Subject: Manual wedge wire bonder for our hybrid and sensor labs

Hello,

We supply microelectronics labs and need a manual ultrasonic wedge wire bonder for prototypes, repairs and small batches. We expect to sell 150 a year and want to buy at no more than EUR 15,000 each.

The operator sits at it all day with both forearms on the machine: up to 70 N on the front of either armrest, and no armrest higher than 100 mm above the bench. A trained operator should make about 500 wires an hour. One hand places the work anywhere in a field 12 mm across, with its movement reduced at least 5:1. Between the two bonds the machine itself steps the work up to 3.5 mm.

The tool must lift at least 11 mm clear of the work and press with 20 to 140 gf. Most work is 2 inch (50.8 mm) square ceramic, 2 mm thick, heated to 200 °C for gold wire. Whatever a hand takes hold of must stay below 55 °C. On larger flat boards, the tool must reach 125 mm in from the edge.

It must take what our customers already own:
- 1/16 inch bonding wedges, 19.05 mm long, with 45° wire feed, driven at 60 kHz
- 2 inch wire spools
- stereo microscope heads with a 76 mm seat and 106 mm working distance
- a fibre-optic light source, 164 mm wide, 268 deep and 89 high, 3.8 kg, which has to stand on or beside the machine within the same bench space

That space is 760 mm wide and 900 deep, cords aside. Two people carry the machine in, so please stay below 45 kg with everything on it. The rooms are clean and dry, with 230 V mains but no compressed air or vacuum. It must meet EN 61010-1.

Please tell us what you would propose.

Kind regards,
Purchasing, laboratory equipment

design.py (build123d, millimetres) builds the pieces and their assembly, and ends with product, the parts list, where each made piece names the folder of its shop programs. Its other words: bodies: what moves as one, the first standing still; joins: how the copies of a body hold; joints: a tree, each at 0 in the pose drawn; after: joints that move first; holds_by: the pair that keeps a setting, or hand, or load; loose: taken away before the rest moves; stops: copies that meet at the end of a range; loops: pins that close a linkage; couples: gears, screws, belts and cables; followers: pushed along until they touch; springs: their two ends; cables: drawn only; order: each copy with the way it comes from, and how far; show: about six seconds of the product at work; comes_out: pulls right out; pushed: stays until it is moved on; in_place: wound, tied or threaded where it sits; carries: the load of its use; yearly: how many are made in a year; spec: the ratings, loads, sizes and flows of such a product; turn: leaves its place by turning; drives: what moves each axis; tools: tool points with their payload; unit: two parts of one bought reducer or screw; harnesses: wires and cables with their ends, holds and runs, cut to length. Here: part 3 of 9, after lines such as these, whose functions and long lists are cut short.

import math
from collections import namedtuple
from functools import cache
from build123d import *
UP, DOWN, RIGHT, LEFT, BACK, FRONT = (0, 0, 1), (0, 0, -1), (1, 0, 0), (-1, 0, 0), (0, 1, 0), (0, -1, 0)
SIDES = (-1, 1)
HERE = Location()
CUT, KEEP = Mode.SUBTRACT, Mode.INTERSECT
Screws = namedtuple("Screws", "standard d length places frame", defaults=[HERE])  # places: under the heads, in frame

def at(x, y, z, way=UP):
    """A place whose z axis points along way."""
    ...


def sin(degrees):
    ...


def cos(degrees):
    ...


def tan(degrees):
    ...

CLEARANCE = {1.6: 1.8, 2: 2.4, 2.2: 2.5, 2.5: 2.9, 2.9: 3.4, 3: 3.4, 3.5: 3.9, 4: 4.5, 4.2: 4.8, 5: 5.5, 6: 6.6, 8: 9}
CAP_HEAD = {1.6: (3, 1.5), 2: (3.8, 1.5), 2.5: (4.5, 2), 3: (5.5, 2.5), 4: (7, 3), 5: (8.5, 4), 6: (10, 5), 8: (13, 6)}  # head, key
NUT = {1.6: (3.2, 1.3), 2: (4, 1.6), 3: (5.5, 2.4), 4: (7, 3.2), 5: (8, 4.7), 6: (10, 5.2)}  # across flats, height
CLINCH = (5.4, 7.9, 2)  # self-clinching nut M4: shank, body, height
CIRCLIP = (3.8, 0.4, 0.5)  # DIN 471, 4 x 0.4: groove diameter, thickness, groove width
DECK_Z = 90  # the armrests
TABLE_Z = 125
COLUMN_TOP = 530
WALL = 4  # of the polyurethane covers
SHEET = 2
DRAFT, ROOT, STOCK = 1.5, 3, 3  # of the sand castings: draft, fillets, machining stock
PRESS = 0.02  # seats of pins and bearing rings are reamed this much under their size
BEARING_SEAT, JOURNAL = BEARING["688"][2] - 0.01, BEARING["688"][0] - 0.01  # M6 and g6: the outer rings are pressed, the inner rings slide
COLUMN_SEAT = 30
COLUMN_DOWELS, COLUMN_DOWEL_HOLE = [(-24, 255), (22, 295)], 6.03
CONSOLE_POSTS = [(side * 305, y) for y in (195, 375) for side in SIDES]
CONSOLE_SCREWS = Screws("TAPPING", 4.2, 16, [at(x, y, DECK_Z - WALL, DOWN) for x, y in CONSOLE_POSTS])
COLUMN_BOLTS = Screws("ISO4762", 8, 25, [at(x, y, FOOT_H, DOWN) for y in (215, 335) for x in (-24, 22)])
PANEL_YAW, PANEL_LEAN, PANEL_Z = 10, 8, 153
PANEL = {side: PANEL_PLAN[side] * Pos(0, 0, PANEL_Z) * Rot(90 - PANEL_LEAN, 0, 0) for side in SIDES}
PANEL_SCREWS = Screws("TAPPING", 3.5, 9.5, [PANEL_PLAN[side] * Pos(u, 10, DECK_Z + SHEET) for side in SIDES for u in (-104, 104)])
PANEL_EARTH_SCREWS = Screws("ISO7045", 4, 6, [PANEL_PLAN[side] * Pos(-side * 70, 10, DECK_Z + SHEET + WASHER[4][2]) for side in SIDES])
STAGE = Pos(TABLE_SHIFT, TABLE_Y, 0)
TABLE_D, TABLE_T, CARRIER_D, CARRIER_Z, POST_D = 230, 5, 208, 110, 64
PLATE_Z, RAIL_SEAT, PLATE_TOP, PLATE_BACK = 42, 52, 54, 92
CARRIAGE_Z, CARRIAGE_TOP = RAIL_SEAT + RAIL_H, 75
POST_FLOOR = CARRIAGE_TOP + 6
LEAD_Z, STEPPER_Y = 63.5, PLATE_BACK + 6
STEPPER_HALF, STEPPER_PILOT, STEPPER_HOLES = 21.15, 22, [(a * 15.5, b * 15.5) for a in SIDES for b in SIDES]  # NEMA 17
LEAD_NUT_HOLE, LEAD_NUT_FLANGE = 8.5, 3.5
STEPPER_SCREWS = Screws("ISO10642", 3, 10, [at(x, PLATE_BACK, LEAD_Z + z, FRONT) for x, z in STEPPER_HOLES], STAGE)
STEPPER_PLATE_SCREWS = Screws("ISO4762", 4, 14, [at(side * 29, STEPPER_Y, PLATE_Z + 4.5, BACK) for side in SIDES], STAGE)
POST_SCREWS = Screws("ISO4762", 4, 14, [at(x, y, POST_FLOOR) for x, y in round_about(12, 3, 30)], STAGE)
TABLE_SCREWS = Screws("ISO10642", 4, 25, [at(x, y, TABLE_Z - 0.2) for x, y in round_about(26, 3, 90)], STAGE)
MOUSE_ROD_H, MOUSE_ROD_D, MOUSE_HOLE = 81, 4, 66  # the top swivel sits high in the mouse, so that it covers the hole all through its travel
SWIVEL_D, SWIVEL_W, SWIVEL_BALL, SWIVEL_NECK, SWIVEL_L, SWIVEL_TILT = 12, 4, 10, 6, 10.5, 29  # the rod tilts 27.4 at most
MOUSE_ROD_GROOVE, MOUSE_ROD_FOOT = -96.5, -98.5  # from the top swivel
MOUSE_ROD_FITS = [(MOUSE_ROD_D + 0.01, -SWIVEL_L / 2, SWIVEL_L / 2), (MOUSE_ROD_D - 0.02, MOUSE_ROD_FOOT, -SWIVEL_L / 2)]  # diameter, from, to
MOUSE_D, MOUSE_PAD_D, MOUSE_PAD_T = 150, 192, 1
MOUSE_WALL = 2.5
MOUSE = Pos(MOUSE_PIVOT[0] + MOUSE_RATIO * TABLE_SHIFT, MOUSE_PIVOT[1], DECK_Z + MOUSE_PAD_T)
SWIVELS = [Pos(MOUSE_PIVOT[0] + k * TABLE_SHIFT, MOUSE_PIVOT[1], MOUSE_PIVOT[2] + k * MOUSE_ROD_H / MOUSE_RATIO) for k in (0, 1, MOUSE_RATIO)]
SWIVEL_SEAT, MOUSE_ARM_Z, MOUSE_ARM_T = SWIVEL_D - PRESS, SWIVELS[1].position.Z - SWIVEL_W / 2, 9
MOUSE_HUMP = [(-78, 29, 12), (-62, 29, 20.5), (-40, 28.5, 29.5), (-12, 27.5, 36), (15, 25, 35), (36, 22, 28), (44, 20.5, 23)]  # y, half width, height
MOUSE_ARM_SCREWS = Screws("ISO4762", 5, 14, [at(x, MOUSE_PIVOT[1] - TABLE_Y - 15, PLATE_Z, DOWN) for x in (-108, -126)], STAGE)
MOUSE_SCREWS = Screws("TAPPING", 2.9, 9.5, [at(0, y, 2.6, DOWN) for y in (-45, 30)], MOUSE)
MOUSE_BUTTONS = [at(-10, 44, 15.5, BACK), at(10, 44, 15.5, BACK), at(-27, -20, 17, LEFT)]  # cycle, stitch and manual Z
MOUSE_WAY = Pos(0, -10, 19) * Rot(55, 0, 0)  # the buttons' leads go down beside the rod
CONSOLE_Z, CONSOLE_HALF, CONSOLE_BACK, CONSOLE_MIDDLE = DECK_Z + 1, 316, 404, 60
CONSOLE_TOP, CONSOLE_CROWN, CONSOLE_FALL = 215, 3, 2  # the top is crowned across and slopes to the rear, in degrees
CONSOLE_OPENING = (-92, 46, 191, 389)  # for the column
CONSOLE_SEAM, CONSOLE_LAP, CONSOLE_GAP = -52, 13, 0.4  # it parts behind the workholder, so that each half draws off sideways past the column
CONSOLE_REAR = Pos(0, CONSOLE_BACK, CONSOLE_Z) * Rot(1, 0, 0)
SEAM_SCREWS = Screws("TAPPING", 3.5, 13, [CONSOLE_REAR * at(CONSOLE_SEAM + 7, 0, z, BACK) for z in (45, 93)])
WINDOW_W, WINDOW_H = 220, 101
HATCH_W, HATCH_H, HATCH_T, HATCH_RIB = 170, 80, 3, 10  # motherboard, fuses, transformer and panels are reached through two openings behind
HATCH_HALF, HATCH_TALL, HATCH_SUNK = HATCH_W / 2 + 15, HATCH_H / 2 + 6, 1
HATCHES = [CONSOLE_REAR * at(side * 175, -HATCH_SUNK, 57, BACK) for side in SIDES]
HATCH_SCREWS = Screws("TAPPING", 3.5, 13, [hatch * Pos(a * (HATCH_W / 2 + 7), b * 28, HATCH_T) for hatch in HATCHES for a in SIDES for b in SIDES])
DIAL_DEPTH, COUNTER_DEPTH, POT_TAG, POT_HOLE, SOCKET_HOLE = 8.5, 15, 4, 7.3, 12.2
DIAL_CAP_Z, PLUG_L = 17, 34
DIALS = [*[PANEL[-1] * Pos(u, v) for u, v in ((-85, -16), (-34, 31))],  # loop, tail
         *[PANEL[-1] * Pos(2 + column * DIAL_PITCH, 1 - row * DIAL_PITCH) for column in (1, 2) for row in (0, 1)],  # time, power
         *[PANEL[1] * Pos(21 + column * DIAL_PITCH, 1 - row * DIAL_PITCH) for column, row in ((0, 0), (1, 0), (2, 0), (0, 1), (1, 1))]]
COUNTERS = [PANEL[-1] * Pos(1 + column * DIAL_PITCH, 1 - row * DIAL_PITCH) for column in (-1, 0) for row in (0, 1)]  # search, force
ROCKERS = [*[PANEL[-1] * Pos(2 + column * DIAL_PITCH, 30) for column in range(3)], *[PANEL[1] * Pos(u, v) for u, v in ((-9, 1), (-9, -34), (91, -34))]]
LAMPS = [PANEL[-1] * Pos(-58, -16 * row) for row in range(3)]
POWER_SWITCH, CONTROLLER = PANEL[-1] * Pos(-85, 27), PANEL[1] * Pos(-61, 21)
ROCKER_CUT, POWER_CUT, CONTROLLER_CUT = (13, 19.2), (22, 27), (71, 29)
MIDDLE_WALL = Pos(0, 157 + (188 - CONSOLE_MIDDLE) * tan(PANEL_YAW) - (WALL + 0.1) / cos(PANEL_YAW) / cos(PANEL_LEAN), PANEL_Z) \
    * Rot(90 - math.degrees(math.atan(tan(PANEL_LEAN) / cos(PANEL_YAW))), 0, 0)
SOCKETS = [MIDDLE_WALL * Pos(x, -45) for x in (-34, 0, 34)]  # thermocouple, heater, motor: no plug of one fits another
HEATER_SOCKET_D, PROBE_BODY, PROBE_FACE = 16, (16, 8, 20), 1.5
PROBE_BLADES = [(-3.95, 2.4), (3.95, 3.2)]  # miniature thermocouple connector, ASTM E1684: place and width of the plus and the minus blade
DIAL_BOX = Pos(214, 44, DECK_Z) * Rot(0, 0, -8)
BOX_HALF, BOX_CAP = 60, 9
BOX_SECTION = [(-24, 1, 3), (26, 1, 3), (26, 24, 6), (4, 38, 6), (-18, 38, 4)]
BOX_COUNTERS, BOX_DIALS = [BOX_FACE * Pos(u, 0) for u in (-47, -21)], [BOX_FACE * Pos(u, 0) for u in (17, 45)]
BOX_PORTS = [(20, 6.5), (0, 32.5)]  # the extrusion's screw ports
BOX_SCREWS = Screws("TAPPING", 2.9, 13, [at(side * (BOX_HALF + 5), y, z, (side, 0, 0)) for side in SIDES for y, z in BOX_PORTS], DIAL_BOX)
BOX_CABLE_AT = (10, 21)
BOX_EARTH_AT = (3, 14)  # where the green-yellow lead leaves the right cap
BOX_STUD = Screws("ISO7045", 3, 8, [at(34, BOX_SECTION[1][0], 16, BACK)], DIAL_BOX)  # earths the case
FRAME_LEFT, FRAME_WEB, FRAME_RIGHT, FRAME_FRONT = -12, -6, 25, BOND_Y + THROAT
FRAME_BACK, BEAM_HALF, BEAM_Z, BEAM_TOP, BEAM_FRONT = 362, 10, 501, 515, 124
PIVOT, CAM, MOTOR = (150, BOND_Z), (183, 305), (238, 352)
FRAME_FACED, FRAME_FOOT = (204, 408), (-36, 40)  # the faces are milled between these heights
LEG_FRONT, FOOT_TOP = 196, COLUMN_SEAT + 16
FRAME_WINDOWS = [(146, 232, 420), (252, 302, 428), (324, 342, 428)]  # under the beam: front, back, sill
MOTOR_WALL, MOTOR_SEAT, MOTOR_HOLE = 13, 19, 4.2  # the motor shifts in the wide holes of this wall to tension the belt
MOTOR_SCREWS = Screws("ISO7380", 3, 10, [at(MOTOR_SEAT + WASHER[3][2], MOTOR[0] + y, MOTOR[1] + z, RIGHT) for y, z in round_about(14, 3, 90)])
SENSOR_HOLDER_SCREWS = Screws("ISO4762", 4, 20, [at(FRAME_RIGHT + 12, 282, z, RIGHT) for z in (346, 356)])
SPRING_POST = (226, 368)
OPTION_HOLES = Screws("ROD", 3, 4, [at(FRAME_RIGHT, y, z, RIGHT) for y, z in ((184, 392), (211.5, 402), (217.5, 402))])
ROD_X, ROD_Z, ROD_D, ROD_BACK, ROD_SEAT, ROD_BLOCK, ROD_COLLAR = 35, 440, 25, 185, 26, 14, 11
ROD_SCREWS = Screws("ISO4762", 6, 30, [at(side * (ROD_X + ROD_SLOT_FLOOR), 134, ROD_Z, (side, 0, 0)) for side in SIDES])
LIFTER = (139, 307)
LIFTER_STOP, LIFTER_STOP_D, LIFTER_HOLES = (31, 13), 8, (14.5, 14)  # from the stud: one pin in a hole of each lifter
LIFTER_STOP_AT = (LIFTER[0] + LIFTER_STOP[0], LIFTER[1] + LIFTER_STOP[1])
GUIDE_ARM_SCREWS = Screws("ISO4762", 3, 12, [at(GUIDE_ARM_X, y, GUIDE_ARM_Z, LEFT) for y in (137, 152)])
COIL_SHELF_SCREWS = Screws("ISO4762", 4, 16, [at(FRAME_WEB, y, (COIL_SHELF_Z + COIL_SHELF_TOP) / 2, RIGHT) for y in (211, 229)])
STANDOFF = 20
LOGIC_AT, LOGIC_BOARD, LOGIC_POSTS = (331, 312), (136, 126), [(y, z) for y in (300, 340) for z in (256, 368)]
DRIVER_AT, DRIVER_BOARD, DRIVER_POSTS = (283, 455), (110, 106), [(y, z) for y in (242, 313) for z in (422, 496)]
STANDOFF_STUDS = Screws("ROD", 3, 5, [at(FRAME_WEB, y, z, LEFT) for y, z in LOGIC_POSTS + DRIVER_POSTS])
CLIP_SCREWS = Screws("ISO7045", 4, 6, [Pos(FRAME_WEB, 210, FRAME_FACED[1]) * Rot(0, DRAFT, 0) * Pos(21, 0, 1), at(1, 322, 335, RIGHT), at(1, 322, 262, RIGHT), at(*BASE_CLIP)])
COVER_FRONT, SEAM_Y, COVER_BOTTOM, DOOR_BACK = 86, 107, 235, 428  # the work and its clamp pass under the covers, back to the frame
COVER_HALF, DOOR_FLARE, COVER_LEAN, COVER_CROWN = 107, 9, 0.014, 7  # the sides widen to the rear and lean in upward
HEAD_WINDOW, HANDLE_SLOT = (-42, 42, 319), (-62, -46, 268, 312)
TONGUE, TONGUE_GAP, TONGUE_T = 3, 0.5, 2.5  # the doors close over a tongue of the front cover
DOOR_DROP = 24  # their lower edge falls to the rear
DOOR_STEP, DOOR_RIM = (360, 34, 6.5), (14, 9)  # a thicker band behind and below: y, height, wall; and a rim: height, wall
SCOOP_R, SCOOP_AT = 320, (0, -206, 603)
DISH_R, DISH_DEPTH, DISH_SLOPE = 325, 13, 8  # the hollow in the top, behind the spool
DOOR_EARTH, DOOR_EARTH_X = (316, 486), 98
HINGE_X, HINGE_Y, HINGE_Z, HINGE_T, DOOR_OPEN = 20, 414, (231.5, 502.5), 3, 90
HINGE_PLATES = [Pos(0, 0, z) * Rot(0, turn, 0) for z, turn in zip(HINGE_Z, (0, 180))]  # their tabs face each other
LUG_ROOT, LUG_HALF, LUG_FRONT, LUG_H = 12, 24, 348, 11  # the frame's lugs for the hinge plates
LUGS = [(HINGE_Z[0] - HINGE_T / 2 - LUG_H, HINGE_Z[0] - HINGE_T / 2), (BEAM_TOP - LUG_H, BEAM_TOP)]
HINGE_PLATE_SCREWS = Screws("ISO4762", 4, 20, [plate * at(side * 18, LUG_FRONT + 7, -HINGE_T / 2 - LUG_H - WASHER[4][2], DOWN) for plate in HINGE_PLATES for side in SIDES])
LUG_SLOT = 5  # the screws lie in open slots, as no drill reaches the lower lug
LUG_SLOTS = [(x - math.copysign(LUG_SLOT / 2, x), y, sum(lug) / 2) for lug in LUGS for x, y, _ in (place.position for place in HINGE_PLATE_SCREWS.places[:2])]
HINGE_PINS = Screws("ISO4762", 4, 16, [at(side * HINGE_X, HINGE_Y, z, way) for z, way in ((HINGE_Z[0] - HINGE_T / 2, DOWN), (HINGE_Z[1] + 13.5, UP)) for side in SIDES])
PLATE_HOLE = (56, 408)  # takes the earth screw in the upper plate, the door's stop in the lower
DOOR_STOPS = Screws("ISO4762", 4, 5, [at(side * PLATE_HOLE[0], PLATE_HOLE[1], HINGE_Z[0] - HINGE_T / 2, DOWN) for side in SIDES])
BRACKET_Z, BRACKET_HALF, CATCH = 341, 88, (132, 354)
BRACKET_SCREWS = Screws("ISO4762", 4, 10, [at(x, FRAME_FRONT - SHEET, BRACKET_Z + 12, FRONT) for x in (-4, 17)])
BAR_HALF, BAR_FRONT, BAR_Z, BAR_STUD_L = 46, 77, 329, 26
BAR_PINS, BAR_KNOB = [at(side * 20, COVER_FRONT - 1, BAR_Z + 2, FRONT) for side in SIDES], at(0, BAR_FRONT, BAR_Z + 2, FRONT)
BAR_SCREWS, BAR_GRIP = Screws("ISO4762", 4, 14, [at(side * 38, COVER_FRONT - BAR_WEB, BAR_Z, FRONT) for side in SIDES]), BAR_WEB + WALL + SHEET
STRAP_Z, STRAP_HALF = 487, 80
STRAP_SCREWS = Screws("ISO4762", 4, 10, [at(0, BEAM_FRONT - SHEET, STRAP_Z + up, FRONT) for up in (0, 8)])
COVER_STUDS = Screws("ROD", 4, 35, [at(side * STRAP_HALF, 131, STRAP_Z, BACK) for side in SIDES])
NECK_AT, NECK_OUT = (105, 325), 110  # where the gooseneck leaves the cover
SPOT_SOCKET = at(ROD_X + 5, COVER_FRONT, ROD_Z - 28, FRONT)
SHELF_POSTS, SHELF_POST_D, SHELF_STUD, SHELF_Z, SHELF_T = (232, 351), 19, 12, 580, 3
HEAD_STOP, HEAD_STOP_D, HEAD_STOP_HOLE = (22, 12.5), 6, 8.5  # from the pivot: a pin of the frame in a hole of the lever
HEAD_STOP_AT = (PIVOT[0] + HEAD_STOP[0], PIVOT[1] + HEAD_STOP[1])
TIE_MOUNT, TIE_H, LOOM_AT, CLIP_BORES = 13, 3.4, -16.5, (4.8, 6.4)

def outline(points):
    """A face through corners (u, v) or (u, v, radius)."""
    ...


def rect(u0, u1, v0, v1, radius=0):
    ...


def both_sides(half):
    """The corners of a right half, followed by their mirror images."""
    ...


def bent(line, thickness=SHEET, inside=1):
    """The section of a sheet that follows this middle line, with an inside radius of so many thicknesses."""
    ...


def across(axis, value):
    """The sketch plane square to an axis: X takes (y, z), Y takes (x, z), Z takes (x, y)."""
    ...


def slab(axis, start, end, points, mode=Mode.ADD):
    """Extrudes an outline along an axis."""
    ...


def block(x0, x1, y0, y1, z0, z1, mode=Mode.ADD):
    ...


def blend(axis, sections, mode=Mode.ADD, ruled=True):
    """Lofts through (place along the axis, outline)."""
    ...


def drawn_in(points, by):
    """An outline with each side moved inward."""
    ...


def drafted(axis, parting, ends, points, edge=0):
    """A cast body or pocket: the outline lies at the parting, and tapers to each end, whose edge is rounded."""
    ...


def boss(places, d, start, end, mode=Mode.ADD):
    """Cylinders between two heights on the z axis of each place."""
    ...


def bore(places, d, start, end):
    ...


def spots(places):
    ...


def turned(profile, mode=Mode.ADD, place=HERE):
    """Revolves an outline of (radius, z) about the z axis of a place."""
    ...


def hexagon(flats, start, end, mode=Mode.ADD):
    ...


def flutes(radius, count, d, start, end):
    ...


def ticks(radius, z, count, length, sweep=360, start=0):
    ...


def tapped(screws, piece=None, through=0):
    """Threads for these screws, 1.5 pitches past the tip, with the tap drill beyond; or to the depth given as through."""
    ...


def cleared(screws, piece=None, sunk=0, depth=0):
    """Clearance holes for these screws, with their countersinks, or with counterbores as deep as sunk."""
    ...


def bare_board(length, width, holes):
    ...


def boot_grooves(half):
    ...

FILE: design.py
def make_stepper_plate():
    with BuildPart() as plate:
        slab("Y", PLATE_BACK, STEPPER_Y, both_sides([(35, PLATE_Z - 1, 2), (35, PLATE_TOP, 3), (22, LEAD_Z + 21, 3)]))
        bore(at(0, PLATE_BACK, LEAD_Z, BACK), STEPPER_PILOT + 0.1, 0, STEPPER_Y - PLATE_BACK)
        block(-4, 4, PLATE_BACK, STEPPER_Y, LEAD_Z, LEAD_Z + 22, CUT)
        cleared(STEPPER_SCREWS)
        cleared(STEPPER_PLATE_SCREWS)
    return plate.part


def make_stepper():
    with BuildPart() as motor:
        block(-STEPPER_HALF, STEPPER_HALF, -STEPPER_HALF, STEPPER_HALF, -34, 0)
        chamfer(motor.edges().filter_by(Axis.Z), 4.5)
        boss(HERE, STEPPER_PILOT, 0, 2)
        bore(HERE, 6.06, -30, 2)
        bore([Pos(x, y) for x, y in STEPPER_HOLES], 3, 0, -4.5)
    return motor.part


def make_lead_screw():
    with BuildPart() as screw:
        boss(HERE, 6, -29.9, 68)
    return screw.part


def make_lead_nut():
    with BuildPart() as nut:
        slab("Z", -LEAD_NUT_FLANGE, 0, rect(-12.5, 12.5, -7, 7, 5))
        boss(HERE, 10.2, 0, 14)
        bore(HERE, 6.04, -4, 14)
        bore([Pos(side * LEAD_NUT_HOLE, 0) for side in SIDES], CLEARANCE[3], -4, 0)
    return nut.part


def make_table_post():
    with BuildPart() as post:
        turned([(0, CARRIAGE_TOP), (POST_D / 2, CARRIAGE_TOP), (POST_D / 2, CARRIER_Z), (20, CARRIER_Z), (20, POST_FLOOR, 1), (0, POST_FLOOR)])
        bore(HERE, 12, CARRIAGE_TOP, TABLE_Z)
        cleared(POST_SCREWS)
        tapped(TABLE_SCREWS)
    return post.part


def make_table_carrier():
    rim, top = CARRIER_D / 2, TABLE_Z - TABLE_T
    with BuildPart() as carrier:
        turned([(20, CARRIER_Z), (rim, CARRIER_Z, 1), (rim, top), (rim - 10, top), (rim - 10, top - 5), (POST_D / 2, top - 5), (POST_D / 2, top), (20, top)])
        cleared(TABLE_SCREWS)
    return carrier.part


def make_table():
    with BuildPart() as table:
        turned([(0, TABLE_Z - TABLE_T), (TABLE_D / 2, TABLE_Z - TABLE_T, 1), (TABLE_D / 2, TABLE_Z, 1), (0, TABLE_Z)])
        cleared(TABLE_SCREWS)
        bore(TABLE_SCREWS.places, 2.24 * TABLE_SCREWS.d, 0, 1)
    return table.part


# ======== Mouse

@cache
def make_swivel_ring():
    with BuildPart() as ring:
        boss(HERE, SWIVEL_D, -SWIVEL_W / 2, SWIVEL_W / 2)
        Sphere(SWIVEL_BALL / 2 + 0.01, mode=CUT)
    return ring.part


@cache
def make_swivel_ball():
    with BuildPart() as ball:
        Sphere(SWIVEL_BALL / 2)
        boss(HERE, SWIVEL_NECK, -SWIVEL_L / 2, SWIVEL_L / 2)
        bore(HERE, MOUSE_ROD_D, -SWIVEL_L / 2, SWIVEL_L / 2)
    return ball.part


def make_mouse_rod():
    """The 6 : 1 lever. Its head is pressed into the mouse's ball; it slides in the other two. A circlip on its foot keeps the mouse down at the end of the travel."""
    (tight, step, top), (free, foot, _) = MOUSE_ROD_FITS
    with BuildPart() as rod:
        turned([(0, foot), (free / 2 - 0.4, foot), (free / 2, foot + 0.4), (free / 2, step), (tight / 2, step), (tight / 2, top - 0.4), (tight / 2 - 0.4, top), (0, top)])
        turned(rect(CIRCLIP[0] / 2, tight, MOUSE_ROD_GROOVE - CIRCLIP[2], MOUSE_ROD_GROOVE), CUT)
    return rod.part


def make_circlip():
    inner, thickness = CIRCLIP[0] / 2, CIRCLIP[1]
    with BuildPart() as ring:
        with BuildSketch():
            with Locations((0, 0.2)):
                Circle(inner + 0.7)
            with Locations(*[(side * 1.25, -2.5) for side in SIDES]):
                RectangleRounded(1.7, 2.6, 0.6)
            Circle(inner, mode=CUT)
            Rectangle(0.8, 5, align=(Align.CENTER, Align.MAX), mode=CUT)
            with Locations(*[(side * 1.25, -2.9) for side in SIDES]):
                Circle(0.5, mode=CUT)
        extrude(amount=thickness)
    return ring.part


def make_mouse_arm():
    x, y, z = (STAGE.inverse() * SWIVELS[1]).position
    with BuildPart() as arm:
        slab("Z", MOUSE_ARM_Z, MOUSE_ARM_Z + MOUSE_ARM_T, [(x - 13, y - 13, 12), (x + 30, y - 13, 20), (-140, y - 25, 20), (-100, y - 25, 4), (-100, y - 5, 4),
                                                           (-140, y - 5, 20), (x + 20, y + 13, 20), (x - 13, y + 13, 12)])
        block(x - 14, x + 22, y - 30, y + 30, z + SWIVEL_W / 2, z + MOUSE_ARM_T, CUT)
        bore(Pos(x, y, z), SWIVEL_SEAT, -5, 5)
        tapped(MOUSE_ARM_SCREWS, through=20)
    return arm.part


def make_mouse_pad():
    with BuildPart() as pad:
        boss(HERE, MOUSE_PAD_D, 0, MOUSE_PAD_T)
        bore(HERE, MOUSE_HOLE, 0, MOUSE_PAD_T)
    return pad.part


def make_mouse_sole():
    seat = (MOUSE.inverse() * SWIVELS[2]).position.Z - SWIVEL_W / 2
    with BuildPart() as sole:
        turned([(20, 0), (MOUSE_D / 2 - 3.5, 0, 1), (MOUSE_D / 2 - 3.5, 3), (21.5, 3), (8.5, seat + SWIVEL_W), (SWIVEL_D / 2 + 0.05, seat + SWIVEL_W),
                (SWIVEL_D / 2 + 0.05, seat), (5.3, seat), (5.6, seat - 1)])
        bore(MOUSE_WAY, 4, -10, 6)
        boss(MOUSE_SCREWS.places, 9, 0, -2.4)
        cleared(MOUSE_SCREWS, sunk=3, depth=2.4)
        bore(MOUSE_SCREWS.places, 8.5, -2.4, -15)
    return sole.part


def mouse_body(inset):
    """A flat dome with a hump for the palm, whose near end slopes down into the rim."""
    rim = MOUSE_D / 2 - inset
    with BuildPart() as body:
        blend("Y", [(min(y, MOUSE_HUMP[-1][0] - inset),
                     both_sides([(half - inset, 2 - inset), (half - inset - 1, 0.93 * height - inset, 0.42 * height - inset), (0, height - inset, 60)])) for y, half, height in MOUSE_HUMP], ruled=False)
        turned([(0, -5), (rim - 0.3, -5), (rim - 0.3, 4 - inset / 3), (rim - 30, 50 - inset / 3), (0, 50)], KEEP)
        with BuildSketch(Plane.XZ):
            with BuildLine():
                Polyline((0, 12 - inset), (0, 0.6 - inset), (rim, 0.6 - inset), (rim, 3))
                Spline((rim, 3), (rim - 5 + inset / 2, 7.5 - inset), (40, 10.8 - inset), (0, 12 - inset), tangents=[(0, 1), (-1, 0)])
            make_face()
        revolve(axis=Axis.Z)
    return body.part


def make_mouse_shell():
    with BuildPart() as room:
        add(mouse_body(MOUSE_WALL))
        bore([Pos(x, y) for x, y, _ in spots(MOUSE_SCREWS.places)], 7.5, 5, 40)
    with BuildPart() as shell:
        add(mouse_body(0))
        add(room.part, mode=CUT)
        boss(MOUSE_BUTTONS, 9.5, 0, -5)
        bore(MOUSE_BUTTONS, 9.5, 0, 4)
        bore(MOUSE_BUTTONS, 7.2, 0, -12)
        tapped(MOUSE_SCREWS)
    return shell.part


@cache
def make_mouse_button():
    with BuildPart() as button:
        turned([(0, -11), (3.5, -11), (3.5, -8), (4, -5.1), (3.5, -5.1), (3.5, 0), (4.2, 0), (4.2, 1), (3, 1), (3, 3, 1), (0, 3)])
    return button.part


# ======== Console

HATCH_EDGE = rect(-HATCH_HALF, HATCH_HALF, -HATCH_TALL, HATCH_TALL, 6)


def console_body(inset):
    def plan(z):
        side = CONSOLE_HALF - inset - (z - CONSOLE_Z) * tan(1)
        middle = MIDDLE_WALL.position.Y + (z - PANEL_Z) * tan(PANEL_LEAN) / cos(PANEL_YAW) + inset / cos(PANEL_YAW) / cos(PANEL_LEAN)
        return both_sides([(CONSOLE_MIDDLE, middle, 40 + inset), (side, middle - (side - CONSOLE_MIDDLE) * tan(PANEL_YAW), 9 - inset),
                           (side, CONSOLE_BACK - inset - (z - CONSOLE_Z) * tan(1), 14 - inset)])

    with BuildPart() as body:
        blend("Z", [(z, plan(z)) for z in (CONSOLE_Z - inset, CONSOLE_TOP + 5)])
        with BuildSketch(Plane(Pos(0, 150, CONSOLE_TOP - inset) * Rot(90 - CONSOLE_FALL, 0, 0))):
            with BuildLine():
                ThreePointArc((-320, -CONSOLE_CROWN), (0, 0), (320, -CONSOLE_CROWN))
                Polyline((320, -CONSOLE_CROWN), (320, 40), (-320, 40), (-320, -CONSOLE_CROWN))
            make_face()
        extrude(amount=270, both=True, mode=CUT)
        fillet([edge for edge in body.edges() if edge.center().Z > CONSOLE_TOP - 25], 6 - inset)
    return body.part


@cache
def console_shell():
    outside = console_body(0)
    with BuildPart() as room:
        add(console_body(WALL))
        for x, y in CONSOLE_POSTS:
            slab("Z", CONSOLE_Z - 5, CONSOLE_TOP, rect(x - math.copysign(6, x), x + math.copysign(20, x), y - 5.5, y + 5.5, 5), CUT)
        for x, _, z in spots(HATCH_SCREWS.places[1::2]):
            slab("Z", z - HATCH_RIB, CONSOLE_TOP, rect(x - HATCH_RIB / 2, x + HATCH_RIB / 2, CONSOLE_BACK - 15, CONSOLE_BACK + 5, 3), CUT)
    with BuildPart() as console:
        add(outside)
        add(room.part, mode=CUT)
        with Locations(*[PANEL[side] * Pos(0, -0.5, 4) for side in SIDES]):
            Box(WINDOW_W, WINDOW_H, 10, mode=CUT)
        slab("Z", CONSOLE_TOP - 20, CONSOLE_TOP + 5, rect(*CONSOLE_OPENING, 6), CUT)
        with Locations(SOCKETS[0]):
            Box(PROBE_BODY[0] + 0.3, PROBE_BODY[1] + 0.3, 3 * WALL, mode=CUT)
        bore(SOCKETS[1], HEATER_SOCKET_D + 0.2, 1, -6)
        bore(SOCKETS[2], SOCKET_HOLE, 1, -6)
        for hatch in HATCHES:
            extrude(hatch * outline(drawn_in(HATCH_EDGE, -0.5)), WALL, mode=CUT)
            extrude(hatch * outline(rect(-HATCH_W / 2, HATCH_W / 2, -HATCH_H / 2, HATCH_H / 2, 6)), WALL + 1, both=True, mode=CUT)
        tapped(HATCH_SCREWS)
        tapped(CONSOLE_SCREWS)
    return console.part


def make_left_console():
    """Its lap lies inside the rear wall of the other half."""
    with BuildPart() as lap:
        block(CONSOLE_SEAM - CONSOLE_LAP, CONSOLE_SEAM + CONSOLE_LAP, -CONSOLE_LAP, -WALL, 35, 103)
        block(CONSOLE_SEAM - CONSOLE_LAP, CONSOLE_SEAM - CONSOLE_GAP, -CONSOLE_LAP, 1 - WALL, 35, 112.5)
    with BuildPart() as console:
        add(console_shell())
        block(CONSOLE_SEAM - CONSOLE_GAP, 2 * CONSOLE_HALF, 0, 2 * CONSOLE_BACK, 0, 2 * CONSOLE_TOP, CUT)
        add(CONSOLE_REAR * lap.part)
        tapped(SEAM_SCREWS)
    return console.part


def make_right_console():
    """Its tongue lies behind the front wall of the other half."""
    with BuildPart() as tongue:
        slab("Y", -58, 52, [(CONSOLE_SEAM + x, z - WALL) for x, z in ((0, 1), (5, 1), (5, -3), (-4, -3), (-4, -CONSOLE_GAP), (0, -CONSOLE_GAP))])
    with BuildPart() as console:
        add(console_shell())
        block(-2 * CONSOLE_HALF, CONSOLE_SEAM, 0, 2 * CONSOLE_BACK, 0, 2 * CONSOLE_TOP, CUT)
        add(MIDDLE_WALL * tongue.part)
        cleared(SEAM_SCREWS)
    return console.part


@cache
def make_hatch():
    with BuildPart() as hatch:
        slab("Z", 0, HATCH_T, HATCH_EDGE)
        with BuildSketch(), Locations((0, -18)), GridLocations(10, 0, 15, 1):
            SlotOverall(32, 3, 90)
        extrude(amount=HATCH_T, mode=CUT)
        cleared(HATCH_SCREWS, HATCHES[0])
    return hatch.part


def control_panel(side):
    """Stands on the deck on its folded foot, behind the console's window."""
    foot = (DECK_Z + SHEET / 2 - PANEL_Z + SHEET / 2 * sin(PANEL_LEAN)) / cos(PANEL_LEAN)

    def mine(places):
        return [PANEL[side].inverse() * place for place in places if place.position.X * side > 0]

    with BuildPart() as panel:
        slab("X", -115, 115, bent([(52.5, -SHEET / 2), (foot, -SHEET / 2), (foot + 24 * sin(PANEL_LEAN), -SHEET / 2 - 24 * cos(PANEL_LEAN))]))
        bore(mine(DIALS + COUNTERS), POT_HOLE, 0, -SHEET)
        for places, size in ((ROCKERS, ROCKER_CUT), ([POWER_SWITCH], POWER_CUT) if side < 0 else ([CONTROLLER], CONTROLLER_CUT)):
            with Locations(*mine(places)):
                Box(*size, 3 * SHEET, mode=CUT)
        if side < 0:
            bore(mine(LAMPS), 5, 0, -SHEET)
        cleared(PANEL_SCREWS._replace(places=mine(PANEL_SCREWS.places)))
        bore(mine(PANEL_EARTH_SCREWS.places), CLINCH[0], 0, -2 * SHEET)
    return panel.part


def make_left_panel():
    return control_panel(-1)


def make_right_panel():
    return control_panel(1)


@cache
def make_potentiometer(depth):
    with BuildPart() as pot:
        turned([(0, -SHEET - depth), (8.25, -SHEET - depth, 0.8), (8.25, -SHEET), (3.5, -SHEET), (3.5, 4), (2, 4), (2, 14), (0, 14)])
        for x in (-5, 0, 5):
            block(x - 1, x + 1, -0.25, 0.25, -SHEET - depth - POT_TAG, -SHEET - depth)
    return pot.part


@cache
def make_panel_nut(d, flats):
    with BuildPart() as nut:
        hexagon(flats, 0, 2)
        bore(HERE, d, 0, 2)
    return nut.part

@cache
def make_dial_skirt():
    with BuildPart() as skirt:
        turned([(6.2, 0.5), (13, 0.5), (13, 1.8), (8, 1.8), (7, 5), (4, 5), (4, 2.6), (6.2, 2.6)])
        ticks(11.3, 1.8, 11, 2.4, 330, -60)
    return skirt.part


@cache
def make_dial_knob():
    with BuildPart() as knob:
        turned([(3.6, 2.8), (4, 2.8), (4, 5), (6.2, 5), (5.4, 19), (4.4, 19), (4.4, DIAL_CAP_Z), (0, DIAL_CAP_Z), (0, 14), (2, 14), (2, 4.4), (3.6, 4.4)])
        flutes(5.9, 12, 1.4, 8, 20)
    return knob.part


@cache
def make_counter_dial():
    with BuildPart() as dial:
        turned([(6.2, 0), (11.2, 0), (11.2, 6, 1), (9.6, 9), (2, 9), (2, 4.4), (6.2, 4.4)])
        ticks(8.7, 9, 20, 1.6)
    return dial.part


@cache
def make_counter_knob():
    with BuildPart() as knob:
        turned([(2, 9), (7.5, 9), (7, 20, 1), (0, 20), (0, 14), (2, 14)])
        flutes(7.6, 16, 1.4, 11, 20)
    return knob.part


def snap_in(cut, depth, rim, height):
    """The body of a unit that snaps into a panel's cut-out."""
    half, tall = cut[0] / 2, cut[1] / 2
    slab("Z", 0, height, rect(-half - rim, half + rim, -tall - rim, tall + rim, 1))
    block(0.15 - half, half - 0.15, 0.15 - tall, tall - 0.15, -depth, 0)
    slab("X", -3, 3, both_sides([(tall - 0.2, -SHEET), (tall + 0.5, -SHEET - 0.1), (tall - 0.2, -8)]))


@cache
def make_switch_housing(cut):
    with BuildPart() as housing:
        snap_in(cut, 12.5, 1, 2)
        block(1.5 - cut[0] / 2, cut[0] / 2 - 1.5, 2 - cut[1] / 2, cut[1] / 2 - 2, -3, 2, CUT)
        for x in ((0,) if cut[0] < 20 else (-5, 5)):
            for y in (0, 7):
                block(x - 2.4, x + 2.4, y - 0.4, y + 0.4, -20, -12.5)
        if cut == POWER_CUT:
            boot_grooves(cut[0] / 2 - 0.15)
    return housing.part


@cache
def make_switch_rocker(cut):
    tall = cut[1] / 2 - 2.1
    with BuildPart() as rocker:
        slab("X", 1.6 - cut[0] / 2, cut[0] / 2 - 1.6, [(-tall, -3), (tall, -3), (tall, 6, 0.6), (0, 2.8, 12), (-tall, 2.6, 0.6)])
    return rocker.part


@cache
def make_indicator():
    with BuildPart() as lamp:
        turned([(0, -10), (2.4, -10), (2.4, -5), (2.85, -SHEET - 0.1), (2.4, -SHEET - 0.1), (2.4, 0), (3.2, 0), (3, 1), (1.6, 1), (1.6, 3, 1.4), (0, 3)])
    return lamp.part


def make_controller():
    with BuildPart() as case:
        snap_in(CONTROLLER_CUT, 62, 2, 6)
        block(-20, 20, -9, 9, 5, 6, CUT)
        for x, y in ((-27, 5), (-27, -5), (27, -5)):
            slab("Z", 6, 6.8, rect(x - 3.5, x + 3.5, y - 3.5, y + 3.5, 1))
        block(-30, 30, -12, -2, -70, -62)
    return case.part


def make_controller_display():
    with BuildPart() as display:
        block(-20, 20, -9, 9, 5, 6)
    return display.part


@cache
def make_socket(d=12):
    r = d / 2
    with BuildPart() as socket:
        turned([(0, -16), (r - 1, -16), (r - 1, -13), (r, -13), (r, 0), (r + 1.5, 0), (r + 1.5, 3, 0.6), (r - 2, 3), (r - 2, -7), (0, -7)])
    return socket.part


@cache
def make_plug(d=12):
    r = d / 2
    with BuildPart() as plug:
        turned([(0, -6.5), (r - 2, -6.5), (r - 2, 3), (r + 2.5, 3), (r + 2.5, 16), (r - 0.5, 17), (r - 0.5, 22), (r + 2, 23), (r + 2, 30), (4, PLUG_L), (0, PLUG_L)])
    return plug.part


def make_probe_socket():
    half, tall, length = PROBE_BODY[0] / 2, PROBE_BODY[1] / 2, PROBE_BODY[2]
    with BuildPart() as socket:
        slab("Z", 0, PROBE_FACE, rect(-half - 2.5, half + 2.5, -tall - 2.5, tall + 2.5, 1))
        block(-half, half, -tall, tall, 4 - length, 0)
        slab("X", -3, 3, both_sides([(tall, -WALL - 0.1), (tall + 0.65, -WALL - 0.2), (tall, -12)]))
        for x, width in PROBE_BLADES:
            block(x - width / 2, x + width / 2, -0.38, 0.38, -11, PROBE_FACE, CUT)  # the contact springs pinch the blades
    return socket.part


def make_probe_plug():
    half, tall, length = PROBE_BODY[0] / 2, PROBE_BODY[1] / 2, PROBE_BODY[2]
    with BuildPart() as plug:
        slab("Y", -tall, tall, both_sides([(half, PROBE_FACE), (half, PROBE_FACE + length, 3)]))
        for x, width in PROBE_BLADES:
            block(x - width / 2, x + width / 2, -0.4, 0.4, -10.5, PROBE_FACE)
    return plug.part


def make_box_grommet():
    with BuildPart() as grommet:
        turned([(3.45, -BOX_CAP - 2), (4.6, -BOX_CAP - 2), (5.6, -BOX_CAP), (5, -BOX_CAP), (5, 0), (6, 0), (6, 2.5, 1), (3.45, 2.5)])
    return grommet.part


def make_dial_box():
    with BuildPart() as box:
        slab("X", -BOX_HALF, BOX_HALF, BOX_SECTION)
        with BuildSketch(across("X", -BOX_HALF)):
            add(outline(BOX_SECTION))
            offset(amount=-SHEET)
            for (y, z), (out, up) in zip(BOX_PORTS, ((5, -5), (6, 7))):
                with Locations((y + out / 2, z + up / 2)):
                    RectangleRounded(6.5 + abs(out), 6.5 + abs(up), 3.2, mode=CUT)
        extrude(amount=2 * BOX_HALF, mode=CUT)
        bore([at(0, y, z, RIGHT) for y, z in BOX_PORTS], 2.3, -BOX_HALF, BOX_HALF)
        bore([DIAL_BOX.inverse() * place for place in BOX_DIALS + BOX_COUNTERS], POT_HOLE, 1, -3)
        cleared(BOX_STUD, depth=SHEET + 1)
    return box.part


def make_box_cap(side):
    with BuildPart() as cap:
        slab("X", side * BOX_HALF, side * (BOX_HALF + BOX_CAP), [(-26.5, 0, 4), (27, 0, 4), (27, 24.5, 7), (4.5, 39.5, 7), (-20, 39.5, 5)])
        fillet(cap.faces().sort_by(Axis.X)[-(side > 0)].edges(), 1.5)
        cleared(BOX_SCREWS, sunk=5)
        bore(at(0, *BOX_CABLE_AT, (side, 0, 0)), SOCKET_HOLE if side < 0 else 10, 0, 80)
        if side > 0:
            bore(at(0, *BOX_EARTH_AT, RIGHT), 3, 0, 80)
    return cap.part


# ======== Column

def on_frame(place, way=RIGHT):
    return at(0, *place, way)


MOTOR_POCKET = rect(150, 274, 332, 400, 10)
FRAME_FRONT_PADS = [(FRAME_FRONT, FRAME_FACED[0], 385), (BEAM_FRONT, STRAP_Z - 24, BEAM_TOP + 10)]  # milled for bracket and strap: y, from, to


def column_casting():
    """Parted along its web: leg, drive housing, and the open top frame that carries the rods, doors and shelf."""
    front, foot, top = FRAME_FRONT - STOCK, COLUMN_SEAT - STOCK, BEAM_TOP + STOCK
    left, right = FRAME_LEFT - STOCK, FRAME_RIGHT + STOCK

    def body(ends, points, edge=0):
        return drafted("X", FRAME_WEB, ends, points, edge)

    def pocket(mouth, floor, points):
        return drafted("X", mouth, [floor], points, ROOT)

    web = [(289, 50, 5), (347, 50, 5), (347, BEAM_Z, 5), (141, BEAM_Z, 5), (141, FRAME_FACED[1], 5), (289, FRAME_FACED[1], 10)]
    with BuildPart() as casting:
        add(body((-BEAM_HALF, BEAM_HALF), [(270, foot + 4, 4), (FRAME_BACK, foot + 4, 4), (FRAME_BACK, top, 3), (175, top, 20), (BEAM_FRONT - STOCK, top - 9, 4),
                                           (BEAM_FRONT - STOCK, 420, 10), (front + 4, 392, 4), (270, 392, 4)], 1.5))
        add(body((left, right), [(LEG_FRONT, foot + 2, 3), (289.5, foot + 2, 3), (289.5, FRAME_FACED[1] + 0.5, 10), (front, FRAME_FACED[1] + 0.5, 3), (front, 273, 4), (142, 267, 4),
                                 (142, 243, 3), (front, 238, 3), (front, 219, 6), (LEG_FRONT, 219, 3)]))
        for mouth, floor in ((left, FRAME_WEB), (right, 0)):
            add(pocket(mouth, floor, drawn_in(web, -abs(mouth - FRAME_WEB) * tan(DRAFT))), mode=CUT)
        for y0, y1, z0 in FRAME_WINDOWS:
            add(drafted("X", 0, [FRAME_WEB], rect(y0, y1, z0, BEAM_Z - 4, 5)), mode=CUT)
        for low, high in LUGS:
            add(body((-LUG_HALF, LUG_HALF), rect(LUG_FRONT, FRAME_BACK + 1, low - STOCK, high + STOCK - 0.5, 3), 1.5))
        add(body((-ROD_SEAT, ROD_SEAT), rect(114, 158, ROD_Z - ROD_BLOCK, ROD_Z + ROD_BLOCK, 4), 1.5))
        add(body(FRAME_FOOT, rect(LEG_FRONT - 4.5, FRAME_BACK + 4.5, foot, FOOT_TOP, 2), 1.5))
        fillet([edge for edge in casting.edges() if all(abs(v.Z - FOOT_TOP) < 1 and LEG_FRONT - 1 < v.Y < FRAME_BACK + 1 and left - 1 < v.X < right + 1 for v in edge.vertices())], 2)
        add(pocket(right, FRAME_WEB, rect(203, 282, 54, 200, 10)), mode=CUT)
        add(pocket(right, FRAME_WEB, [(203, 208, 5), (281, 208, 8), (281, 326, 8), (196, 326, 6), (196, 285, 10), (188, 275, 6), (188, 226, 5), (203, 226, 3)]), mode=CUT)
        add(pocket(right, MOTOR_SEAT, [(194, 319, 5), (272, 319, 5), (272, 395, 10), (194, 395, 28)]), mode=CUT)
        add(pocket(right, 0, rect(118, 163, 264, 326, 6)), mode=CUT)
        add(pocket(left, MOTOR_WALL - 2, MOTOR_POCKET), mode=CUT)
        add(drafted("X", left, [FRAME_WEB], rect(202, 252, 232, 282, 6)), mode=CUT)
    return casting.part


def make_column_frame():
    low, high = FRAME_FACED
    with BuildPart() as frame:
        add(column_casting())
        block(-50, 50, 0, DOOR_BACK, COLUMN_SEAT, BEAM_TOP, KEEP)
        for face, side in ((FRAME_LEFT, -1), (FRAME_RIGHT, 1)):
            block(face, face + side * STOCK, 0, LUG_FRONT - 1, low, high + 1, CUT)
            for z, up in (pair for lug in LUGS for pair in zip(lug, SIDES)):
                block(side * LUG_ROOT, side * LUG_HALF, LUG_FRONT - 1, DOOR_BACK, z, z + up * STOCK, CUT)
        for y, start, end in FRAME_FRONT_PADS:
            slab("X", -30, 30, rect(100, y, start, end, 10), CUT)
        bore([at(side * ROD_X, 110, ROD_Z, BACK) for side in SIDES], ROD_D, 0, 50)
        bore(on_frame(PIVOT), 10, FRAME_LEFT, FRAME_RIGHT)
        turned([(0, FRAME_LEFT), (5.7, FRAME_LEFT), (0, FRAME_LEFT + 5.7)], CUT, on_frame(PIVOT))
        bore(on_frame(CAM), BEARING_SEAT, FRAME_LEFT, FRAME_RIGHT)
        bore(on_frame(MOTOR), 19, 0, FRAME_RIGHT)
        bore(on_frame(MOTOR), 36, 0, MOTOR_WALL)
        bore(on_frame(SPRING_POST), 3 - PRESS, 0, FRAME_RIGHT)
        bore(on_frame(LIFTER), 6, FRAME_LEFT, 1)
        bore(on_frame(LIFTER_STOP_AT), LIFTER_STOP_D - PRESS, FRAME_LEFT, 1)
        bore(on_frame(HEAD_STOP_AT), HEAD_STOP_D - PRESS, FRAME_LEFT, 1)
        for screws in (SENSOR_HOLDER_SCREWS, GUIDE_ARM_SCREWS, BRACKET_SCREWS, STRAP_SCREWS, OPTION_HOLES):
            tapped(screws)
        tapped(Screws("ROD", 8, SHELF_STUD, [at(0, y, BEAM_TOP) for y in SHELF_POSTS]))
        tapped(ROD_SCREWS, through=45)
        tapped(COLUMN_BOLTS._replace(length=32))
        bore([Pos(x, y, COLUMN_SEAT) for x, y in COLUMN_DOWELS], COLUMN_DOWEL_HOLE, 0, 11)
        for x, y, z in LUG_SLOTS:
            block(x, 2 * x, y - LUG_SLOT / 2, y + LUG_SLOT / 2, z - LUG_H / 2, z + LUG_H / 2, CUT)
        tapped(STANDOFF_STUDS, through=8)
        tapped(CLIP_SCREWS, through=10)
        bore(MOTOR_SCREWS.places, MOTOR_HOLE, 0, -MOTOR_SCREWS.length)
        cleared(COIL_SHELF_SCREWS)
    return frame.part


def make_logic_board():
    return bare_board(*LOGIC_BOARD, [(y - LOGIC_AT[0], LOGIC_AT[1] - z) for y, z in LOGIC_POSTS])


def make_driver_board():
    return bare_board(*DRIVER_BOARD, [(y - DRIVER_AT[0], DRIVER_AT[1] - z) for y, z in DRIVER_POSTS])


@cache
def make_standoff():
    with BuildPart() as standoff:
        hexagon(5.5, 0, STANDOFF)
        boss(HERE, 3, -5, 0)
        bore(HERE, 3, STANDOFF - 7, STANDOFF)
    return standoff.part


@cache
def make_cable_clip(d):
    with BuildPart() as clip:
        boss(clip_eye(d), d + 2, -5, 5)
        block(-10, 5, -5, 5, -1, 0)
        bore(clip_eye(d), d, -5, 5)
        bore(HERE, 4.3, -1, 0)
    return clip.part


def clip_eye(d):
    return at(-10, 0, d / 2 + 0.3, BACK)


@cache
def make_tie_mount():
    with BuildPart() as mount:
        slab("Z", 0, 1.2, rect(-TIE_MOUNT / 2, TIE_MOUNT / 2, -TIE_MOUNT / 2, TIE_MOUNT / 2, 1))
        slab("Y", -2.5, 2.5, both_sides([(4.5, 1), (3, TIE_H)]))
        block(-1.6, 1.6, -3, 3, 1.2, TIE_H - 0.9, CUT)
    return mount.part


def hood_plan(z, inset):
    half = COVER_HALF - inset - (z - COVER_BOTTOM) * COVER_LEAN
    return both_sides([(58, COVER_FRONT + inset, 120 - inset), (half - 0.5, COVER_FRONT + 9 + 0.8 * inset, max(11 - inset, 2)), (half + DOOR_FLARE, DOOR_BACK - inset, 15 - inset)])


def hood(inset):
    """The body that the front cover and both doors are cut from."""
    top = COLUMN_TOP - inset
    with BuildPart() as body:
        blend("Z", [(z, hood_plan(z, inset)) for z in (200 - inset, COLUMN_TOP + 2)])
        with BuildSketch(across("Y", COVER_FRONT - 5)):
            with BuildLine():
                ThreePointArc((-120, top - COVER_CROWN), (0, top), (120, top - COVER_CROWN))
                Polyline((120, top - COVER_CROWN), (120, 550), (-120, 550), (-120, top - COVER_CROWN))
            make_face()
        extrude(amount=360, dir=BACK, mode=CUT)
        fillet([edge for edge in body.edges() if edge.center().Z > COLUMN_TOP - 20], max(7 - inset, 1))
        bore(Pos(0, SEAM_Y, COLUMN_TOP - DISH_DEPTH) * Rot(DISH_SLOPE, 0, 0) * at(0, 0, DISH_R, BACK), 2 * (DISH_R + inset), -40, 130)
    return body.part


@cache
def hood_bodies():
    return hood(0), hood(WALL)


def make_front_cover():
    def flank_at(z, inset):
        return hood_plan(z, inset)[1][0] + 0.3, z

    outside, inside = hood_bodies()
    rods = [at(side * ROD_X, COVER_FRONT, ROD_Z, FRONT) for side in SIDES]
    with BuildPart() as room:
        add(inside)
        with Locations(SCOOP_AT):
            Sphere(SCOOP_R + WALL, mode=CUT)
        boss(COVER_STUDS.places, 12, -25, -50, CUT)
    with BuildPart() as tongue:
        low, high = COVER_BOTTOM, COLUMN_TOP - DISH_DEPTH - WALL - 2
        for start, end, outer in ((COVER_FRONT + 12.5, SEAM_Y - 0.5, WALL - 1), (SEAM_Y - 1, SEAM_Y + TONGUE, WALL + TONGUE_GAP)):
            slab("Y", start, end, [flank_at(low, outer), flank_at(high, outer), *(flank_at(z, WALL + TONGUE_GAP + TONGUE_T) for z in (high, low))])
    with BuildPart() as cover:
        add(outside)
        block(-130, 130, 70, SEAM_Y - 0.5, COVER_BOTTOM, 540, KEEP)
        with Locations(SCOOP_AT):  # the hollow under the spool
            Sphere(SCOOP_R, mode=CUT)
        for place in rods:
            turned([(0, -3), (26, -3), (20, 1.5, 4), (17, ROD_COLLAR, 2.5), (0, ROD_COLLAR)], place=place)
        turned([(0, 70), (16, 70), (15, 86, 60), (10.5, NECK_OUT, 1.5), (0, NECK_OUT)], place=on_frame(NECK_AT))
        block(-130, 130, SEAM_Y - 0.5, 130, 200, 540, CUT)
        add(room.part, mode=CUT)
        add([tongue.part, mirror(tongue.part, Plane.YZ, mode=Mode.PRIVATE)])
        bore(rods, ROD_D + 1, -10, ROD_COLLAR)
        slab("X", 95, 115, [(NECK_AT[0] - 7.5, NECK_AT[1] - 7.5, 7), (120, NECK_AT[1] - 7.5), (120, NECK_AT[1] + 7.5), (NECK_AT[0] - 7.5, NECK_AT[1] + 7.5, 7)], CUT)
        slab("Y", 80, 95, rect(*HEAD_WINDOW[:2], 220, HEAD_WINDOW[2], 3), CUT)
        slab("Y", 80, 95, rect(*HANDLE_SLOT, 3), CUT)
        bore(SPOT_SOCKET, 7.2, -6, 3)
        tapped(COVER_STUDS, through=36.5)
        cleared(BAR_SCREWS)
    return cover.part


@cache
def door_shell():
    """Hangs on two lugs; an arm under the lower hinge plate meets the stop."""
    outside, inside = hood_bodies()
    arm, face, reach = HINGE_Z[0] - HINGE_T / 2 - 0.5, HINGE_X + PLATE_HOLE[1] - HINGE_Y - CAP_HEAD[4][0] / 2, HINGE_Y + HINGE_X - PLATE_HOLE[0]

    def over_edge(y, up):
        return y, COVER_BOTTOM + up - DOOR_DROP * (y - SEAM_Y - 0.5) / (DOOR_BACK - SEAM_Y)

    def thicker(wall, start, side_view):
        with BuildPart() as band:
            slab("X", start, 130, [(SEAM_Y + 8, 190), (DOOR_BACK, 190), *side_view])
            blend("Z", [(z, hood_plan(z, wall)) for z in (180, COLUMN_TOP)], CUT)
        return band.part

    (step_y, step_up, step_wall), (rim_up, rim_wall) = DOOR_STEP, DOOR_RIM
    with BuildPart() as room:
        add(inside)
        add(thicker(step_wall, COVER_HALF - 9, [(DOOR_BACK, 505), (step_y, 505), (*over_edge(step_y, step_up), 12), over_edge(SEAM_Y + 8, step_up)]), mode=CUT)
        add(thicker(rim_wall, HINGE_X + 14, [over_edge(DOOR_BACK, rim_up), over_edge(SEAM_Y + 8, rim_up)]), mode=CUT)
        for z, play in zip(HINGE_Z, (0, 1)):  # the lower lug carries the door
            slab("Z", z + HINGE_T / 2 + NUT[4][1] + play, z + 13, [(HINGE_X - 6, HINGE_Y - 6, 6), (HINGE_X + 6, HINGE_Y - 6, 6), (HINGE_X + 12, DOOR_BACK), (HINGE_X - 12, DOOR_BACK)], CUT)
        slab("Z", arm - 9, arm, [(2, reach - 4, 1), (face, reach - 4, 1), (face, reach + 4), (HINGE_X + 8, HINGE_Y - 8, 10), (HINGE_X + 75, DOOR_BACK), (5, DOOR_BACK), (5, 400)], CUT)
        boss(on_frame(CATCH), 16, BRACKET_HALF + 1.5, 120, CUT)
        boss(on_frame(DOOR_EARTH), 10, DOOR_EARTH_X, 120, CUT)
    with BuildPart() as door:
        add(outside)
        add(room.part, mode=CUT)
        slab("X", 0.5, 130, [over_edge(SEAM_Y + 0.5, 0), over_edge(DOOR_BACK + 2, 0), (DOOR_BACK + 2, 540), (SEAM_Y + 0.5, 540)], KEEP)
        block(0, 1.5, 399, DOOR_BACK, 200, 540, CUT)
        block(0, 30, 399, DOOR_BACK, BEAM_TOP + 1, 540, CUT)
        for y in SHELF_POSTS:
            slab("Z", BEAM_TOP, 540, [(-1, y - 14), (11, y - 11, 9), (11, y + 10.5, 9), (-1, y + 10.5)], CUT)
        bore(Pos(HINGE_X, HINGE_Y), HINGE_PINS.d + 0.2, HINGE_Z[0], COLUMN_TOP)
        bore(Pos(HINGE_X, HINGE_Y), CAP_HEAD[HINGE_PINS.d][0] + 0.3, 200, HINGE_Z[0])
        bore(on_frame(CATCH), 10.1, BRACKET_HALF, BRACKET_HALF + 4)
        bore(on_frame(DOOR_EARTH), 2.3, DOOR_EARTH_X, DOOR_EARTH_X + 7)
    return door.part


def make_right_door():
    with BuildPart() as door:
        add(door_shell())
        bore(on_frame(NECK_AT), 15, 95, 115)
    return door.part


def make_left_door():
    return mirror(door_shell(), Plane.YZ)


@cache
def make_hinge_plate():
    """Carries a pin for each door. z = 0 is the middle of the sheet."""
    with BuildPart() as plate:
        slab("Z", -HINGE_T / 2, HINGE_T / 2, both_sides([(LUG_ROOT + 0.5, FRAME_BACK + 2, 1), (LUG_ROOT + 0.5, 343, 1), (70, 343, 2), (70, 365, 1), (73, 365, 1), (73, 363), (95, 363), (95, 399, 2),
                                                     (40, HINGE_Y + 7, 20), (HINGE_X - 7, HINGE_Y + 7, 6), (HINGE_X - 7, 393, 3)]))
        slab("Z", -HINGE_T, HINGE_T, rect(-56, 56, 377, 386, 1), CUT)
        for side in SIDES:
            slab("X", side * 73, side * 95, bent([(364, 0), (358, 0), (358, 30)], HINGE_T))
            bore(at(side * 84, 358, 23, BACK), CLEARANCE[3], -HINGE_T, HINGE_T)
        cleared(HINGE_PLATE_SCREWS, HINGE_PLATES[0])
        for screws in (HINGE_PINS, DOOR_STOPS):
            tapped(screws, HINGE_PLATES[0], through=screws.length)
    return plate.part


def make_cover_bracket():
    """Carries the front cover, the gooseneck and the strikes of both door magnets."""
    with BuildPart() as bracket:
        slab("Z", BRACKET_Z - 1, BRACKET_Z + 1, [(-80, 98), (80, 98), (80, 140), (56, 140, 2), (56, 122, 2), (-56, 122, 2), (-56, 140, 2), (-80, 140)])
        slab("X", -45, 45, bent([(COVER_FRONT + WALL + 1, BAR_Z - 7), (COVER_FRONT + WALL + 1, BRACKET_Z), (100, BRACKET_Z)]))
        slab("X", -11, 24, bent([(120, BRACKET_Z), (FRAME_FRONT - 1, BRACKET_Z), (FRAME_FRONT - 1, BRACKET_Z + 19)]))
        for side in SIDES:
            slab("Y", CATCH[0] - 8, CATCH[0] + 8, bent([(side * 78, BRACKET_Z), (side * BRACKET_HALF, BRACKET_Z), (side * BRACKET_HALF, CATCH[1] + 9)]))
        chamfer(bracket.edges().filter_by(Axis.X).group_by(Axis.Z)[-1], 3)
        bore(on_frame((CATCH[0] + 2, CATCH[1] + 4)), 2.5, -BRACKET_HALF - 1, BRACKET_HALF + 1)
        slab("Y", 98, 118, bent([(78, BRACKET_Z), (BRACKET_HALF, BRACKET_Z), (BRACKET_HALF, NECK_AT[1] - 45)]))
        bore(on_frame(NECK_AT), 8.2, 80, 95)
        cleared(BRACKET_SCREWS)
        bore(BAR_SCREWS.places, CLINCH[0], 0, -BAR_GRIP)
    return bracket.part


def make_cover_strap():
    y = BEAM_FRONT - SHEET / 2
    with BuildPart() as strap:
        slab("X", -STRAP_HALF - 9, STRAP_HALF + 9, bent([(y, STRAP_Z + 14), (y, STRAP_Z - 10), (y - 9, STRAP_Z - 10)]))
        cleared(STRAP_SCREWS)
        cleared(COVER_STUDS)
    return strap.part


def make_accessory_bar():
    with BuildPart() as bar:
        block(-BAR_HALF, BAR_HALF, BAR_FRONT, COVER_FRONT, BAR_Z - 9, BAR_Z + 9)
        bore(BAR_PINS, 5 - PRESS, -1, 10)
        bore(BAR_KNOB, 5, 0, -10)
        cleared(BAR_SCREWS, sunk=5)
    return bar.part


def make_bar_knob_stud():
    with BuildPart() as stud:
        turned([(0, -8), (2.5, -8), (2.5, 0), (3, 0), (3, BAR_STUD_L), (0, BAR_STUD_L)])
    return stud.part


def make_bar_knob():
    with BuildPart() as knob:
        turned([(0, BAR_STUD_L), (3, BAR_STUD_L), (3, 16), (6, 16), (6, 22), (10, 22, 1), (10, 31, 1), (0, 31)])
        flutes(10.6, 12, 3, 21, 32)
    return knob.part
